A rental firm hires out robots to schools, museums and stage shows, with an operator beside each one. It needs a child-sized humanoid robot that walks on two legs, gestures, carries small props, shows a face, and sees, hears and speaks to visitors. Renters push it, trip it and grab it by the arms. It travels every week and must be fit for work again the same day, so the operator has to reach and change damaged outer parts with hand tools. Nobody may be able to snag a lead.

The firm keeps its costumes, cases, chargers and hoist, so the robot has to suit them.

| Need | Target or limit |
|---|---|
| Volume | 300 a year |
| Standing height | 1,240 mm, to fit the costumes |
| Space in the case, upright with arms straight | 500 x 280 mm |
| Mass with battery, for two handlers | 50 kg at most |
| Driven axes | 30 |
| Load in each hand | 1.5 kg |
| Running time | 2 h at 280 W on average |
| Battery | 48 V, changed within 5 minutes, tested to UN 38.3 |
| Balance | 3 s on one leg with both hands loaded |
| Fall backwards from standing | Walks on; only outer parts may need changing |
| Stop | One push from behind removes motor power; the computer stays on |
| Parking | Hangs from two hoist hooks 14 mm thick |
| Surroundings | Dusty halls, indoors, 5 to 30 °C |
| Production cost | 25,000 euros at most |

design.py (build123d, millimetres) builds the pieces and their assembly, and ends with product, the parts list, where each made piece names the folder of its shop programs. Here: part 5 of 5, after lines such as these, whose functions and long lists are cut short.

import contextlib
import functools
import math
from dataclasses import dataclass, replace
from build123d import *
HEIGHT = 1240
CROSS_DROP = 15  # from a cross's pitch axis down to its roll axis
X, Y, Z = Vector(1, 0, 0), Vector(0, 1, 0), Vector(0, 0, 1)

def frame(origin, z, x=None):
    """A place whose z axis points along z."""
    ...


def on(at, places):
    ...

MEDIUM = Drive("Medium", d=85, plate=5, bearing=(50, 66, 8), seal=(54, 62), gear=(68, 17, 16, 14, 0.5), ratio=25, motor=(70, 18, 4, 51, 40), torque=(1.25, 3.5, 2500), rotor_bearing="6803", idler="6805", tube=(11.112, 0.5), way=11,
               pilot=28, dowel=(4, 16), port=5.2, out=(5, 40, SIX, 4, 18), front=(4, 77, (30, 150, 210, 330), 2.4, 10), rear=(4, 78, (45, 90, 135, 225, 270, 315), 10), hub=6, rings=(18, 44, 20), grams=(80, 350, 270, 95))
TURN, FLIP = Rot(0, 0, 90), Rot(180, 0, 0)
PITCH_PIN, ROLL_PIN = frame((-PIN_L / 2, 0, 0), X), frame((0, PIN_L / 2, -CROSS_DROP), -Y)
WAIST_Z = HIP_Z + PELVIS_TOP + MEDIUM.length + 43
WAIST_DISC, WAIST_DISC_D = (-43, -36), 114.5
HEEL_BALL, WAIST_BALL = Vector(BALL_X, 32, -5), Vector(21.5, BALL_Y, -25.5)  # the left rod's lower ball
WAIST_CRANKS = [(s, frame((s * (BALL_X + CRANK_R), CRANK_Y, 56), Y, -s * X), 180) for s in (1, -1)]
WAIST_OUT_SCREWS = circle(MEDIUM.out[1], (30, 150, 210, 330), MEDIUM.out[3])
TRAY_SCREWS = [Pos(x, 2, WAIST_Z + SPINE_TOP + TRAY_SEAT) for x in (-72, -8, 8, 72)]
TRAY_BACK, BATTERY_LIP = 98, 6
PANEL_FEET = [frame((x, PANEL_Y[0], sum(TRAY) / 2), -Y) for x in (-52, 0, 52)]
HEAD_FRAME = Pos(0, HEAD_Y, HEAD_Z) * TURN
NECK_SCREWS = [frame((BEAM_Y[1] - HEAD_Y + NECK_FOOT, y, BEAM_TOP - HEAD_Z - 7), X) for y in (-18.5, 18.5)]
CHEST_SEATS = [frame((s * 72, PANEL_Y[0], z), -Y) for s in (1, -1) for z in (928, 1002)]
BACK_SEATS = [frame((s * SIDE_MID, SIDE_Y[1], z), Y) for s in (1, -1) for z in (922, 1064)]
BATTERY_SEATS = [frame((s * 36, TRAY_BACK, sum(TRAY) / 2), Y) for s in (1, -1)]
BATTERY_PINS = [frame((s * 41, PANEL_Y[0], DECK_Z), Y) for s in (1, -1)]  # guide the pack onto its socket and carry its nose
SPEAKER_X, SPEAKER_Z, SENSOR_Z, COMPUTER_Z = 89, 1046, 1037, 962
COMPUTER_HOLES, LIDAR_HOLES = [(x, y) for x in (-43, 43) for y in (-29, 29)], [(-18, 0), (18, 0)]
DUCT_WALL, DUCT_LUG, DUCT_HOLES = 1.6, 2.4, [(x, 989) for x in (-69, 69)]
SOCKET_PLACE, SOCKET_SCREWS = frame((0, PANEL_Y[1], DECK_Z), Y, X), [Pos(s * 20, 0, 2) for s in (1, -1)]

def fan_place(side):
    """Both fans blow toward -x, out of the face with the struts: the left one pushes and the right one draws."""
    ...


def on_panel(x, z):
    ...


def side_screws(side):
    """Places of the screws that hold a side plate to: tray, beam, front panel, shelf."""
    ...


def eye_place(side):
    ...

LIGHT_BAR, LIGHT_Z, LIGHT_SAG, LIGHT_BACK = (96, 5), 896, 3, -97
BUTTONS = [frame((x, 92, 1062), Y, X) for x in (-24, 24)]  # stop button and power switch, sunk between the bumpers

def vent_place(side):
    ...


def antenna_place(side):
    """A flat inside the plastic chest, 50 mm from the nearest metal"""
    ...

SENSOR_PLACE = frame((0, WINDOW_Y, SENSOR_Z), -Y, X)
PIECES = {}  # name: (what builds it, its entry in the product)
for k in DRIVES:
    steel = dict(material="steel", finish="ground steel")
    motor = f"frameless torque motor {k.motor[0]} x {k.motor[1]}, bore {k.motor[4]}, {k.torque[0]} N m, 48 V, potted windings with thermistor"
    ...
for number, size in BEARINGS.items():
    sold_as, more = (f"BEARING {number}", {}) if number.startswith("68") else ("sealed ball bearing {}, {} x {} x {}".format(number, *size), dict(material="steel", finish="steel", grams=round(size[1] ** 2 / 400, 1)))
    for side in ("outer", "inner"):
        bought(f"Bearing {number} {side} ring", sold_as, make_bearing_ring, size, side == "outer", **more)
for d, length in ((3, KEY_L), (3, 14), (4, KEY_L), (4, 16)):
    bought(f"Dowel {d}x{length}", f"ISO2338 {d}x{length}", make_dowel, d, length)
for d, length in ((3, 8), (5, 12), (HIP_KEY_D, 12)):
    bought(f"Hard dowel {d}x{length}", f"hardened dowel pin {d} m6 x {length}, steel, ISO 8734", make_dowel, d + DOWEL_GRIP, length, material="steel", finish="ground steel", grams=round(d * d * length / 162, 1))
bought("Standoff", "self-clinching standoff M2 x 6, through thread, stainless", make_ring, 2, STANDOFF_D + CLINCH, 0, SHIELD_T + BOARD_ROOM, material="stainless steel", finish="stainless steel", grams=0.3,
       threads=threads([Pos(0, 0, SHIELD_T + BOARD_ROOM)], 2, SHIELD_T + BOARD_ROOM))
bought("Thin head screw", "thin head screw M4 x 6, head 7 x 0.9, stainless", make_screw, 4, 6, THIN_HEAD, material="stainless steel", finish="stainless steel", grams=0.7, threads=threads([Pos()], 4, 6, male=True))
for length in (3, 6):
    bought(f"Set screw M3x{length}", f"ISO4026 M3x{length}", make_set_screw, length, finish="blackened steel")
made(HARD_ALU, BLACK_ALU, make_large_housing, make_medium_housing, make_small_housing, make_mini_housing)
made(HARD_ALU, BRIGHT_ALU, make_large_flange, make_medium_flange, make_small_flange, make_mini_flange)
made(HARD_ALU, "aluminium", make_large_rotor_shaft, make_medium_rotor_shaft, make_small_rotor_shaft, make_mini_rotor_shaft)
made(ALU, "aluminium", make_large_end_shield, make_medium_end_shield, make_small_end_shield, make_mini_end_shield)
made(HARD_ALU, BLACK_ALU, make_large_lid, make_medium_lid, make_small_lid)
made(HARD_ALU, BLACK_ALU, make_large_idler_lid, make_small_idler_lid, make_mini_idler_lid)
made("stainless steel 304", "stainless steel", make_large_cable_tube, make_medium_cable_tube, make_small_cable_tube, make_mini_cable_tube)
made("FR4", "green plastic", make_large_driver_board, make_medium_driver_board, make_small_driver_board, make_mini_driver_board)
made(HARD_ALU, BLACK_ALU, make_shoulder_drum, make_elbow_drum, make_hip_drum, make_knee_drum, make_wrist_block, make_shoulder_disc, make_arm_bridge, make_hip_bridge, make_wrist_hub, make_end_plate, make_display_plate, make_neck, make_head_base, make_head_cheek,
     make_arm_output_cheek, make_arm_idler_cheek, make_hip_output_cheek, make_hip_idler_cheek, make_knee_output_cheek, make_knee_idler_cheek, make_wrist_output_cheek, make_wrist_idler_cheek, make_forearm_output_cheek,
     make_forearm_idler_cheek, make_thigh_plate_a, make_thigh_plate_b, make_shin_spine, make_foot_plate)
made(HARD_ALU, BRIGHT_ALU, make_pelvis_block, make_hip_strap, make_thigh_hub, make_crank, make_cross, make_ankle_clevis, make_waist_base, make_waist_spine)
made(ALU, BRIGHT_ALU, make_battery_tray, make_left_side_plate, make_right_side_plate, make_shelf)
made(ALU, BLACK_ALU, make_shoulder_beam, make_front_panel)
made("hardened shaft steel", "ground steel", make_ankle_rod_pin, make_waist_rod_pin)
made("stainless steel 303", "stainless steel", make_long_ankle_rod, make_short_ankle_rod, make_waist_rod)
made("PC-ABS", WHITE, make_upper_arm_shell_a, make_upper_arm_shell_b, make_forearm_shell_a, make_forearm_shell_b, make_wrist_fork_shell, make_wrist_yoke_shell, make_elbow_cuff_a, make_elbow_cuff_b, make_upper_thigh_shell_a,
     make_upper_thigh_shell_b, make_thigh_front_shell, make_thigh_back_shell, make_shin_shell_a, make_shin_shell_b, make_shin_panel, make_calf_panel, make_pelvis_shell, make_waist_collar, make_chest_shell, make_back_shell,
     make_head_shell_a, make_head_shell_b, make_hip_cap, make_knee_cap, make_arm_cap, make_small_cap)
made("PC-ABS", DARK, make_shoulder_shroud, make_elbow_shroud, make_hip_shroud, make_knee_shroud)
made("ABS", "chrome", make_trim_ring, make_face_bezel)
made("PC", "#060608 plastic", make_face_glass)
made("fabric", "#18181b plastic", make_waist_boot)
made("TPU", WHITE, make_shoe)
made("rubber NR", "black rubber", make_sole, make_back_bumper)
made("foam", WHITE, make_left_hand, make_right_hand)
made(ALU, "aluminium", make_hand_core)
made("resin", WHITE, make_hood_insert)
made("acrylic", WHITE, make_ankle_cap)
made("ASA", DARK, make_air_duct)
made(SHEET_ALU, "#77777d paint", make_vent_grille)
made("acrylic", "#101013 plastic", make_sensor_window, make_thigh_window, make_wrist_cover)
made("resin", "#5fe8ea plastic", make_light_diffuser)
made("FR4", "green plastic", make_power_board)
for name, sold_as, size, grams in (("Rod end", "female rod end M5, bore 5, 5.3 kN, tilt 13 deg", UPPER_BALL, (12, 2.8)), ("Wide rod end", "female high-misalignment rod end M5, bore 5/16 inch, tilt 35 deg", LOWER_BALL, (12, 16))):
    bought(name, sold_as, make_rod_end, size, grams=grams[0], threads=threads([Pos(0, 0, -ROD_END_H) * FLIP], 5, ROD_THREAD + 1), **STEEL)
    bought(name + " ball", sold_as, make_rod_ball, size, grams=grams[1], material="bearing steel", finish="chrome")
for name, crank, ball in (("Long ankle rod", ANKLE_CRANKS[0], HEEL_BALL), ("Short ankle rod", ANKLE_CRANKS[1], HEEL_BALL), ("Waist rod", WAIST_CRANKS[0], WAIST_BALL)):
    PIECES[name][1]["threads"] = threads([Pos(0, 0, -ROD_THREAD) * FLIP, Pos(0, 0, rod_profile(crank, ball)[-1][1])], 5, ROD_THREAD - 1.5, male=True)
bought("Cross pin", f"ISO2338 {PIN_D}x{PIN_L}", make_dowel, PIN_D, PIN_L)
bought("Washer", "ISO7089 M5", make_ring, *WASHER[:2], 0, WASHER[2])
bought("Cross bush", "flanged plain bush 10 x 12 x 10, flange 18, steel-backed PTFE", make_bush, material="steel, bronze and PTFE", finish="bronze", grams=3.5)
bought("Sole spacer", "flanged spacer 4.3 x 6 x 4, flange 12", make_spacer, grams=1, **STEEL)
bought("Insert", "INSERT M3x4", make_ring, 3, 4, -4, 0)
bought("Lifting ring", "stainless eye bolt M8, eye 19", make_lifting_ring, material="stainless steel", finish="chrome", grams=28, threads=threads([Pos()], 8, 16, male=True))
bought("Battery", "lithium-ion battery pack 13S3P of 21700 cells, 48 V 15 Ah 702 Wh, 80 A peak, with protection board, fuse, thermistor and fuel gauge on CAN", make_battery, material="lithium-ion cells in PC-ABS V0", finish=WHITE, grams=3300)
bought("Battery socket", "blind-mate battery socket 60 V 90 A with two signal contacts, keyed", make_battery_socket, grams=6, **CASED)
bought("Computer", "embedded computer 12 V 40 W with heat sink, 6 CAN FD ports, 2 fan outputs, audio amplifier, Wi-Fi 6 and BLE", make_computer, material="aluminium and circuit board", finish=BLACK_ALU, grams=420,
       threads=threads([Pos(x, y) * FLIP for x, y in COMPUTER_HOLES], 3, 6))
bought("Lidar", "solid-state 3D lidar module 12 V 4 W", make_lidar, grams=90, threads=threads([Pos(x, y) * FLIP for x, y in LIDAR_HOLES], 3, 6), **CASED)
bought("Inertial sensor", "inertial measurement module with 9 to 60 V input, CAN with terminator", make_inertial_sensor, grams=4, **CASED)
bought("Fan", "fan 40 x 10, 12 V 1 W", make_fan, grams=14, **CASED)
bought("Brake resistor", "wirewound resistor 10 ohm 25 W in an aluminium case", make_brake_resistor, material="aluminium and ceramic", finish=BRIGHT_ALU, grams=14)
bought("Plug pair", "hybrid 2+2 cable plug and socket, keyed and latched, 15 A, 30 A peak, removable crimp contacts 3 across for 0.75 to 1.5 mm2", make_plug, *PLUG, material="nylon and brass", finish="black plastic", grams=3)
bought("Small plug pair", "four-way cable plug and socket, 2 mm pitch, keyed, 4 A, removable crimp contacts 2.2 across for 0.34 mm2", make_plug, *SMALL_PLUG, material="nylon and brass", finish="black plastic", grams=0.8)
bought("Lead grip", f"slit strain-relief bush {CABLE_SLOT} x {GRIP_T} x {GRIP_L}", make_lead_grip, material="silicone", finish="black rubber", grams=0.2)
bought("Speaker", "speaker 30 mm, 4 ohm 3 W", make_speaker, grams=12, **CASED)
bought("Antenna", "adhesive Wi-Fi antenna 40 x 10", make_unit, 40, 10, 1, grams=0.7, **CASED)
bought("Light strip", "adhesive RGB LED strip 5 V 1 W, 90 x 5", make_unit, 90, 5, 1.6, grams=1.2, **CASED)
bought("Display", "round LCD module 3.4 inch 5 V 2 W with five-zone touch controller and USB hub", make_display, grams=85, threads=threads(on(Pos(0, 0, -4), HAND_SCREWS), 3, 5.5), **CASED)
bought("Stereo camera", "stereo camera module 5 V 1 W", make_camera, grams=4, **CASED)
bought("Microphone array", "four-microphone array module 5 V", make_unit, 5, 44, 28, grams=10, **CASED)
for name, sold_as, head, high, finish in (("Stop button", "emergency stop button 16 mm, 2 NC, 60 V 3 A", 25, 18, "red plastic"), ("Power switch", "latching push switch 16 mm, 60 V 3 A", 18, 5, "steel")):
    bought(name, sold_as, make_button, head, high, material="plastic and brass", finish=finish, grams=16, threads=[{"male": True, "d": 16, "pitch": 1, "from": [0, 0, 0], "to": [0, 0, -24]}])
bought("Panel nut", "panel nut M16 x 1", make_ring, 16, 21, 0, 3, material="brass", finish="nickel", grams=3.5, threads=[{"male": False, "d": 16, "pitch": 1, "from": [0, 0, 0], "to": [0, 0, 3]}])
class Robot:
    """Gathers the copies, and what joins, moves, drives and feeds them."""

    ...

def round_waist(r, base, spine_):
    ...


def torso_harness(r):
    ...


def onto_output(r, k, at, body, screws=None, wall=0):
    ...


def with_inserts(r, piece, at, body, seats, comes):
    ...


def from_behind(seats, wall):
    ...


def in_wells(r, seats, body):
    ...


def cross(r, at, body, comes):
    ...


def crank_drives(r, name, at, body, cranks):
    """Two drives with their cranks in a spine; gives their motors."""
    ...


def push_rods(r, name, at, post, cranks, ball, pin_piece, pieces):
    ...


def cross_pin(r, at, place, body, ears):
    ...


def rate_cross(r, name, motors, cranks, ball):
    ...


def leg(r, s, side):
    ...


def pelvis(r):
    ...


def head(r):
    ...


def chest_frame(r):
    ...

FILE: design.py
def torso(r):
    at = Pos(0, 0, WAIST_Z)
    base = r.put("Waist base", at, "waist")
    onto_output(r, MEDIUM, at * Pos(0, 0, WAIST_DISC[0]), "waist", WAIST_OUT_SCREWS)
    r.hinge("waist roll", "waist", "waist cross", at * Pos(0, 0, -CROSS_DROP), Y, (-30, 30))
    r.hinge("waist pitch", "waist cross", "torso", at, X, (-25, 25))
    with r.aside("torso frame", Z):
        spine_ = r.put("Waist spine", at, "torso")
        cross(r, at, "waist cross", -Z)
        cross_pin(r, at, PITCH_PIN, "torso", spine_)
        rate_cross(r, "waist", crank_drives(r, "waist", at, "torso", WAIST_CRANKS), WAIST_CRANKS, WAIST_BALL)
        r.put("Battery tray", Pos(), "torso")
        r.screws(5, 12, TRAY_SCREWS, "torso")
        with r.aside("chest frame", Z):
            chest_frame(r)
        r.screws(4, 16, side_screws(1)[0] + side_screws(-1)[0], "torso")
    cross_pin(r, at, ROLL_PIN, "waist", base)
    push_rods(r, "waist", at, "waist", WAIST_CRANKS, WAIST_BALL, "Waist rod pin", ["Waist rod"] * 2)
    round_waist(r, base, spine_)
    boot = r.copy("Waist boot", Pos(), "waist")
    r.step([boot], None, in_place="wound")
    with r.aside("shoulder beam", Z):
        r.put("Shoulder beam", Pos(), "torso")
        for s, _ in SIDES:
            r.put("Lifting ring", eye_place(s), "torso")
    r.screws(4, 20, side_screws(1)[1] + side_screws(-1)[1], "torso")
    with r.aside("head", Z):
        head(r)
    r.screws(4, 16, on(HEAD_FRAME, NECK_SCREWS), "torso")
    with r.aside("front panel", -Y):
        panel = r.put("Front panel", Pos(), "torso")
        for piece, z, holes in (("Computer", COMPUTER_Z, COMPUTER_HOLES), ("Lidar", SENSOR_Z, LIDAR_HOLES)):
            r.put(piece, on_panel(0, z), "torso")
            r.screws(3, 8, from_behind([on_panel(u, z + v) for u, v in holes], 4), "torso")
        r.put("Battery socket", SOCKET_PLACE, "torso")
        r.screws(3, 5, on(SOCKET_PLACE, SOCKET_SCREWS), "torso")
        for place in BATTERY_PINS:
            r.put("Dowel 4x16", place, "torso", join=(panel, "press"))
        for s, _ in SIDES:
            r.put("Speaker", on_panel(s * SPEAKER_X, SPEAKER_Z), "torso", join=(panel, "glue"))
        with r.aside("air duct", -Y):
            r.put("Air duct", Pos(), "torso")
            for s, _ in SIDES:
                r.put("Fan", fan_place(s), "torso", X)
        r.screws(3, 6, [on_panel(*hole) * Pos(0, 0, DUCT_LUG) for hole in DUCT_HOLES], "torso")
    r.screws(4, 14, side_screws(1)[2] + side_screws(-1)[2], "torso")
    r.screws(3, 12, PANEL_FEET, "torso")
    with r.aside("chest", -Y):
        chest = with_inserts(r, "Chest shell", Pos(), "torso", CHEST_SEATS, -Y)
        for s, _ in SIDES:
            r.put("Vent grille", vent_place(s), "torso", join=(chest, "glue"))
            r.put("Antenna", antenna_place(s), "torso", join=(chest, "glue"), travel=60)
        r.put("Sensor window", SENSOR_PLACE, "torso", join=(chest, "glue"))
        diffuser = r.put("Light diffuser", Pos(), "torso", -Y, (chest, "glue"))
        r.put("Light strip", frame((0, LIGHT_BACK, LIGHT_Z), Y, X), "torso", join=(diffuser, "glue"))
    r.screws(3, 8, from_behind(CHEST_SEATS, 4), "torso")
    with r.aside("back", Y):
        back = r.put("Back shell", Pos(), "torso")
        r.put("Hood insert", Pos(), "torso", -Y, (back, "glue"))
        for piece, place in zip(("Stop button", "Power switch"), BUTTONS):
            r.put(piece, place, "torso")
            r.put("Panel nut", place * Pos(0, 0, -2.4) * FLIP, "torso")
    in_wells(r, BACK_SEATS, "torso")
    r.joins += [[boot, seat, "glue"] for seat in (base, chest, back)]
    r.put("Battery", Pos(), "torso", Y, travel=200)
    r.screws(3, 12, [p * Pos(0, 0, BATTERY_LIP) for p in BATTERY_SEATS], "torso")


SIDES = ((1, "left"), (-1, "right"))


def build():
    r = Robot()
    pelvis(r)
    for s, side in SIDES:
        leg(r, s, side)
    torso(r)
    torso_harness(r)
    return r


# Each pair is screwed together in a jig, and its two dowel holes are drilled and reamed through both. The pieces are marked, and stay a pair.
MATCHED = [["Hip output cheek", "Hip bridge"], ["Knee output cheek", "Shin spine"], ["Arm output cheek", "Arm bridge"], ["Forearm output cheek", "Wrist hub"], ["Wrist output cheek", "End plate"],
           ["Thigh plate a", "Knee drum"], ["Thigh plate b", "Knee drum"]]


def pair(**angles):
    return {f"{side} {joint.replace('_', ' ')}": angle for joint, angle in angles.items() for _, side in SIDES}


SQUAT = {**pair(hip_pitch=-40, knee=62, ankle_pitch=-22, shoulder_pitch=-55, shoulder_roll=12, elbow=30, wrist_pitch=-25), "waist pitch": 10, "head turn": -35}
WAVE = {**dict.fromkeys(SQUAT, 0), "waist yaw": -25, "head turn": 35, "left shoulder roll": 25, "left arm yaw": 30, "right shoulder pitch": -45, "right shoulder roll": 35, "right elbow": 65, "right arm yaw": -25,
        "right forearm roll": -70, "right wrist yaw": 30}
WAVE_BACK = {"right arm yaw": 10, "right wrist yaw": -30, "waist yaw": 20, "waist roll": 8, "left forearm roll": 60, "left wrist yaw": 25}
KICK = {**dict.fromkeys({**WAVE, **WAVE_BACK}, 0), **pair(shoulder_roll=60, hip_roll=6, hip_yaw=10, ankle_roll=-6), "left hip pitch": -75, "left hip roll": 15, "left knee": 95, "left ankle pitch": 25}
SHOW = [{"move": move, "seconds": seconds} for move, seconds in ((SQUAT, 1.3), (WAVE, 1.3), (WAVE_BACK, 0.8), (KICK, 1.2), ({"left knee": 5}, 0.5), (dict.fromkeys(KICK, 0), 1.2))]

if __name__ == "__main__":
    robot = build()
    assembly = Compound(children=[
        *robot.placed("Pelvis block"),  # Pelvis block
        *robot.placed("Hard dowel 6x12"),  # Hard dowel 6x12
        *robot.placed("Medium housing"),  # Medium housing
        *robot.placed("Medium lip seal"),  # Medium lip seal
        *robot.placed("Medium grommet"),  # Medium grommet
        *robot.placed("Medium output bearing outer ring"),  # Medium output bearing outer ring
        *robot.placed("Medium output bearing inner ring"),  # Medium output bearing inner ring
        *robot.placed("Medium gear case"),  # Medium gear case
        *robot.placed("Medium planet carrier"),  # Medium planet carrier
        *robot.placed("Medium sun"),  # Medium sun
        *robot.placed("Dowel 3x8"),  # Dowel 3x8
        *robot.placed("Medium flange"),  # Medium flange
        *robot.placed("Dowel 4x16"),  # Dowel 4x16
        *robot.placed("Medium cable tube"),  # Medium cable tube
        *robot.placed("Medium stator"),  # Medium stator
        *robot.placed("Medium rotor shaft"),  # Medium rotor shaft
        *robot.placed("Medium rotor"),  # Medium rotor
        *robot.placed("Bearing 6803 outer ring"),  # Bearing 6803 outer ring
        *robot.placed("Bearing 6803 inner ring"),  # Bearing 6803 inner ring
        *robot.placed("Medium end shield"),  # Medium end shield
        *robot.placed("Standoff"),  # Standoff
        *robot.placed("Medium rotor encoder ring"),  # Medium rotor encoder ring
        *robot.placed("Medium output encoder ring"),  # Medium output encoder ring
        *robot.placed("Medium driver board"),  # Medium driver board
        *robot.placed("Screw M2x6"),  # Screw M2x6
        *robot.placed("Medium lid"),  # Medium lid
        *robot.placed("Medium O-ring"),  # Medium O-ring
        *robot.placed("Screw M4x14"),  # Screw M4x14
        *robot.placed("Large housing"),  # Large housing
        *robot.placed("Large lip seal"),  # Large lip seal
        *robot.placed("Large grommet"),  # Large grommet
        *robot.placed("Large output bearing outer ring"),  # Large output bearing outer ring
        *robot.placed("Large output bearing inner ring"),  # Large output bearing inner ring
        *robot.placed("Large gear case"),  # Large gear case
        *robot.placed("Large planet carrier"),  # Large planet carrier
        *robot.placed("Large sun"),  # Large sun
        *robot.placed("Large flange"),  # Large flange
        *robot.placed("Large cable tube"),  # Large cable tube
        *robot.placed("Large stator"),  # Large stator
        *robot.placed("Large rotor shaft"),  # Large rotor shaft
        *robot.placed("Large rotor"),  # Large rotor
        *robot.placed("Large end shield"),  # Large end shield
        *robot.placed("Large rotor encoder ring"),  # Large rotor encoder ring
        *robot.placed("Large output encoder ring"),  # Large output encoder ring
        *robot.placed("Large driver board"),  # Large driver board
        *robot.placed("Large lid"),  # Large lid
        *robot.placed("Large O-ring"),  # Large O-ring
        *robot.placed("Screw M3x8"),  # Screw M3x8
        *robot.placed("Thin head screw"),  # Thin head screw
        *robot.placed("Hip strap"),  # Hip strap
        *robot.placed("Screw M4x25"),  # Screw M4x25
        *robot.placed("Plug pair"),  # Plug pair
        *robot.placed("Inertial sensor"),  # Inertial sensor
        *robot.placed("Pelvis shell"),  # Pelvis shell
        *robot.placed("Waist collar"),  # Waist collar
        *robot.placed("Trim ring"),  # Trim ring
        *robot.placed("Screw M4x10"),  # Screw M4x10
        *robot.placed("Hip drum"),  # Hip drum
        *robot.placed("Screw M5x18"),  # Screw M5x18
        *robot.placed("Large idler lid"),  # Large idler lid
        *robot.placed("Hip shroud"),  # Hip shroud
        *robot.placed("Hip output cheek"),  # Hip output cheek
        *robot.placed("Hard dowel 5x12"),  # Hard dowel 5x12
        *robot.placed("Hip bridge"),  # Hip bridge
        *robot.placed("Screw M4x16"),  # Screw M4x16
        *robot.placed("Screw M5x16"),  # Screw M5x16
        *robot.placed("Hip idler cheek"),  # Hip idler cheek
        *robot.placed("Bearing 6805 outer ring"),  # Bearing 6805 outer ring
        *robot.placed("Bearing 6805 inner ring"),  # Bearing 6805 inner ring
        *robot.placed("Lead grip"),  # Lead grip
        *robot.placed("Upper thigh shell a"),  # Upper thigh shell a
        *robot.placed("Screw M2.5x14"),  # Screw M2.5x14
        *robot.placed("Hip cap"),  # Hip cap
        *robot.placed("Upper thigh shell b"),  # Upper thigh shell b
        *robot.placed("Thigh window"),  # Thigh window
        *robot.placed("Thigh hub"),  # Thigh hub
        *robot.placed("Knee drum"),  # Knee drum
        *robot.placed("Dowel 4x8"),  # Dowel 4x8
        *robot.placed("Thigh plate a"),  # Thigh plate a
        *robot.placed("Screw M5x12"),  # Screw M5x12
        *robot.placed("Thigh plate b"),  # Thigh plate b
        *robot.placed("Knee shroud"),  # Knee shroud
        *robot.placed("Knee output cheek"),  # Knee output cheek
        *robot.placed("Shin spine"),  # Shin spine
        *robot.placed("Small housing"),  # Small housing
        *robot.placed("Small lip seal"),  # Small lip seal
        *robot.placed("Small grommet"),  # Small grommet
        *robot.placed("Small output bearing outer ring"),  # Small output bearing outer ring
        *robot.placed("Small output bearing inner ring"),  # Small output bearing inner ring
        *robot.placed("Small gear case"),  # Small gear case
        *robot.placed("Small planet carrier"),  # Small planet carrier
        *robot.placed("Small sun"),  # Small sun
        *robot.placed("Small flange"),  # Small flange
        *robot.placed("Dowel 3x14"),  # Dowel 3x14
        *robot.placed("Small cable tube"),  # Small cable tube
        *robot.placed("Small stator"),  # Small stator
        *robot.placed("Small rotor shaft"),  # Small rotor shaft
        *robot.placed("Small rotor"),  # Small rotor
        *robot.placed("Bearing 6801 outer ring"),  # Bearing 6801 outer ring
        *robot.placed("Bearing 6801 inner ring"),  # Bearing 6801 inner ring
        *robot.placed("Small end shield"),  # Small end shield
        *robot.placed("Small rotor encoder ring"),  # Small rotor encoder ring
        *robot.placed("Small output encoder ring"),  # Small output encoder ring
        *robot.placed("Small driver board"),  # Small driver board
        *robot.placed("Small lid"),  # Small lid
        *robot.placed("Small O-ring"),  # Small O-ring
        *robot.placed("Crank"),  # Crank
        *robot.placed("Knee idler cheek"),  # Knee idler cheek
        *robot.placed("Foot plate"),  # Foot plate
        *robot.placed("Ankle clevis"),  # Ankle clevis
        *robot.placed("Cross"),  # Cross
        *robot.placed("Cross bush"),  # Cross bush
        *robot.placed("Cross pin"),  # Cross pin
        *robot.placed("Set screw M3x3"),  # Set screw M3x3
        *robot.placed("Sole"),  # Sole
        *robot.placed("Sole spacer"),  # Sole spacer
        *robot.placed("Shoe"),  # Shoe
        *robot.placed("Set screw M3x6"),  # Set screw M3x6
        *robot.placed("Ankle rod pin"),  # Ankle rod pin
        *robot.placed("Long ankle rod"),  # Long ankle rod
        *robot.placed("Rod end"),  # Rod end
        *robot.placed("Rod end ball"),  # Rod end ball
        *robot.placed("Wide rod end"),  # Wide rod end
        *robot.placed("Wide rod end ball"),  # Wide rod end ball
        *robot.placed("Screw M5x14"),  # Screw M5x14
        *robot.placed("Washer"),  # Washer
        *robot.placed("Screw M5x10"),  # Screw M5x10
        *robot.placed("Short ankle rod"),  # Short ankle rod
        *robot.placed("Shin shell a"),  # Shin shell a
        *robot.placed("Screw M2.5x10"),  # Screw M2.5x10
        *robot.placed("Knee cap"),  # Knee cap
        *robot.placed("Shin shell b"),  # Shin shell b
        *robot.placed("Screw M2.5x8"),  # Screw M2.5x8
        *robot.placed("Ankle cap"),  # Ankle cap
        *robot.placed("Shin panel"),  # Shin panel
        *robot.placed("Insert"),  # Insert
        *robot.placed("Screw M3x35"),  # Screw M3x35
        *robot.placed("Calf panel"),  # Calf panel
        *robot.placed("Thigh front shell"),  # Thigh front shell
        *robot.placed("Screw M3x40"),  # Screw M3x40
        *robot.placed("Thigh back shell"),  # Thigh back shell
        *robot.placed("Waist base"),  # Waist base
        *robot.placed("Waist spine"),  # Waist spine
        *robot.placed("Battery tray"),  # Battery tray
        *robot.placed("Shelf"),  # Shelf
        *robot.placed("Power board"),  # Power board
        *robot.placed("Left side plate"),  # Left side plate
        *robot.placed("Back bumper"),  # Back bumper
        *robot.placed("Brake resistor"),  # Brake resistor
        *robot.placed("Screw M3x12"),  # Screw M3x12
        *robot.placed("Shoulder disc"),  # Shoulder disc
        *robot.placed("Shoulder drum"),  # Shoulder drum
        *robot.placed("Small idler lid"),  # Small idler lid
        *robot.placed("Shoulder shroud"),  # Shoulder shroud
        *robot.placed("Arm output cheek"),  # Arm output cheek
        *robot.placed("Hard dowel 3x8"),  # Hard dowel 3x8
        *robot.placed("Arm bridge"),  # Arm bridge
        *robot.placed("Arm idler cheek"),  # Arm idler cheek
        *robot.placed("Bearing 6802 outer ring"),  # Bearing 6802 outer ring
        *robot.placed("Bearing 6802 inner ring"),  # Bearing 6802 inner ring
        *robot.placed("Elbow drum"),  # Elbow drum
        *robot.placed("Screw M4x20"),  # Screw M4x20
        *robot.placed("Elbow shroud"),  # Elbow shroud
        *robot.placed("Wrist hub"),  # Wrist hub
        *robot.placed("Wrist cover"),  # Wrist cover
        *robot.placed("Wrist block"),  # Wrist block
        *robot.placed("Mini housing"),  # Mini housing
        *robot.placed("Mini lip seal"),  # Mini lip seal
        *robot.placed("Mini grommet"),  # Mini grommet
        *robot.placed("Mini output bearing outer ring"),  # Mini output bearing outer ring
        *robot.placed("Mini output bearing inner ring"),  # Mini output bearing inner ring
        *robot.placed("Mini gear case"),  # Mini gear case
        *robot.placed("Mini planet carrier"),  # Mini planet carrier
        *robot.placed("Mini sun"),  # Mini sun
        *robot.placed("Mini flange"),  # Mini flange
        *robot.placed("Mini cable tube"),  # Mini cable tube
        *robot.placed("Mini stator"),  # Mini stator
        *robot.placed("Mini rotor shaft"),  # Mini rotor shaft
        *robot.placed("Mini rotor"),  # Mini rotor
        *robot.placed("Bearing MR128 outer ring"),  # Bearing MR128 outer ring
        *robot.placed("Bearing MR128 inner ring"),  # Bearing MR128 inner ring
        *robot.placed("Mini end shield"),  # Mini end shield
        *robot.placed("Mini rotor encoder ring"),  # Mini rotor encoder ring
        *robot.placed("Mini output encoder ring"),  # Mini output encoder ring
        *robot.placed("Mini driver board"),  # Mini driver board
        *robot.placed("Mini idler lid"),  # Mini idler lid
        *robot.placed("Mini O-ring"),  # Mini O-ring
        *robot.placed("Screw M2.5x6"),  # Screw M2.5x6
        *robot.placed("Small plug pair"),  # Small plug pair
        *robot.placed("Forearm output cheek"),  # Forearm output cheek
        *robot.placed("Screw M3x14"),  # Screw M3x14
        *robot.placed("Forearm idler cheek"),  # Forearm idler cheek
        *robot.placed("Bearing 6700 outer ring"),  # Bearing 6700 outer ring
        *robot.placed("Bearing 6700 inner ring"),  # Bearing 6700 inner ring
        *robot.placed("Wrist output cheek"),  # Wrist output cheek
        *robot.placed("End plate"),  # End plate
        *robot.placed("Hand core"),  # Hand core
        *robot.placed("Left hand"),  # Left hand
        *robot.placed("Wrist idler cheek"),  # Wrist idler cheek
        *robot.placed("Wrist yoke shell"),  # Wrist yoke shell
        *robot.placed("Small cap"),  # Small cap
        *robot.placed("Wrist fork shell"),  # Wrist fork shell
        *robot.placed("Arm cap"),  # Arm cap
        *robot.placed("Forearm shell a"),  # Forearm shell a
        *robot.placed("Forearm shell b"),  # Forearm shell b
        *robot.placed("Upper arm shell a"),  # Upper arm shell a
        *robot.placed("Upper arm shell b"),  # Upper arm shell b
        *robot.placed("Elbow cuff a"),  # Elbow cuff a
        *robot.placed("Elbow cuff b"),  # Elbow cuff b
        *robot.placed("Screw M3x16"),  # Screw M3x16
        *robot.placed("Right side plate"),  # Right side plate
        *robot.placed("Right hand"),  # Right hand
        *robot.placed("Waist rod pin"),  # Waist rod pin
        *robot.placed("Waist rod"),  # Waist rod
        *robot.placed("Waist boot"),  # Waist boot
        *robot.placed("Shoulder beam"),  # Shoulder beam
        *robot.placed("Lifting ring"),  # Lifting ring
        *robot.placed("Head base"),  # Head base
        *robot.placed("Neck"),  # Neck
        *robot.placed("Head cheek"),  # Head cheek
        *robot.placed("Screw M3x10"),  # Screw M3x10
        *robot.placed("Display plate"),  # Display plate
        *robot.placed("Display"),  # Display
        *robot.placed("Stereo camera"),  # Stereo camera
        *robot.placed("Microphone array"),  # Microphone array
        *robot.placed("Head shell a"),  # Head shell a
        *robot.placed("Head shell b"),  # Head shell b
        *robot.placed("Face bezel"),  # Face bezel
        *robot.placed("Face glass"),  # Face glass
        *robot.placed("Front panel"),  # Front panel
        *robot.placed("Computer"),  # Computer
        *robot.placed("Lidar"),  # Lidar
        *robot.placed("Battery socket"),  # Battery socket
        *robot.placed("Screw M3x5"),  # Screw M3x5
        *robot.placed("Speaker"),  # Speaker
        *robot.placed("Air duct"),  # Air duct
        *robot.placed("Fan"),  # Fan
        *robot.placed("Screw M3x6"),  # Screw M3x6
        *robot.placed("Chest shell"),  # Chest shell
        *robot.placed("Vent grille"),  # Vent grille
        *robot.placed("Antenna"),  # Antenna
        *robot.placed("Sensor window"),  # Sensor window
        *robot.placed("Light diffuser"),  # Light diffuser
        *robot.placed("Light strip"),  # Light strip
        *robot.placed("Back shell"),  # Back shell
        *robot.placed("Hood insert"),  # Hood insert
        *robot.placed("Stop button"),  # Stop button
        *robot.placed("Panel nut"),  # Panel nut
        *robot.placed("Power switch"),  # Power switch
        *robot.placed("Battery"),  # Battery
    ])
    product = {
        "name": "Dobot LUMO L1 humanoid robot",
        "yearly": 300,
        "pieces": {name: PIECES[name][1] for name in robot.places},
        "bodies": robot.bodies,
        "joins": robot.joins,
        "joints": robot.joints,
        "loops": robot.loops,
        "couples": robot.couples,
        "slings": [["Waist boot-1", "waist", "torso"]],
        "drives": robot.drives,  # an arm stretched level with its payload, and the deepest bow, ask more than rated and are held for a short time only
        "tools": robot.tools,
        "balances": True,  # without power it sinks, so it is parked on its lifting rings
        # Rails, all from the power board, which the battery (48 V, 80 A peak) feeds through its socket and 60 A of fuses:
        #   motor bus 48 V, behind two switches in series, each held by its own contact of the stop button and proved at each start. Fuses: 20 A for each leg, 10 A for each arm and the waist, 3 A for the head.
        #   The drivers hold a leg to 15 A, and to 30 A for a second (1.4 kW: two joints at peak torque and half speed); an arm or the waist to 8 and 15 A. The inertial sensor runs from this bus too.
        #   The supervisor measures their sum on a shunt, has the drivers hold it to 40 A, and to 75 A for a second, and opens the switches if they don't. It precharges the bus through a PTC, for half a second at most.
        #   Braking goes back to the battery, and above 57.4 V through a chopper into the two resistors on the side plates;
        #   12 V 5 A behind a 5 A fuse and a soft start that the power switch turns on: computer and supervisor. The computer gives 12 V to lidar and fans, 5 V to display, camera,
        #   microphones and light strip, and drives speakers and antennas.
        # Each motor has three phase leads and a thermistor's pair to the driver board in its own housing, which also reads the bus voltage and both encoder rings. There are no brakes.
        #   When the motor bus goes, each driver shorts its motor's windings through its lower switches, which a capacitor holds on. The ankles' drivers hold each rod to 1.8 kN.
        # Chains of bus and CAN FD: leg: hip pitch, roll, yaw, knee, ankle 1, ankle 2. Arm: shoulder pitch, roll, arm yaw, elbow, forearm, wrist pitch, yaw.
        #   Waist: crank 1, crank 2, waist yaw, inertial sensor. Head: turn. The battery's gauge and the supervisor report on the head's chain, so that the robot sits down before the pack is empty.
        "cables": robot.cables,
        "order": robot.order,
        "tolerances": {"together": MATCHED},
        "show": SHOW,
        "spec": {"size": [None, None, HEIGHT], "grams": 41000, "volts": 48, "watts": 280, "run_hours": 2},
    }
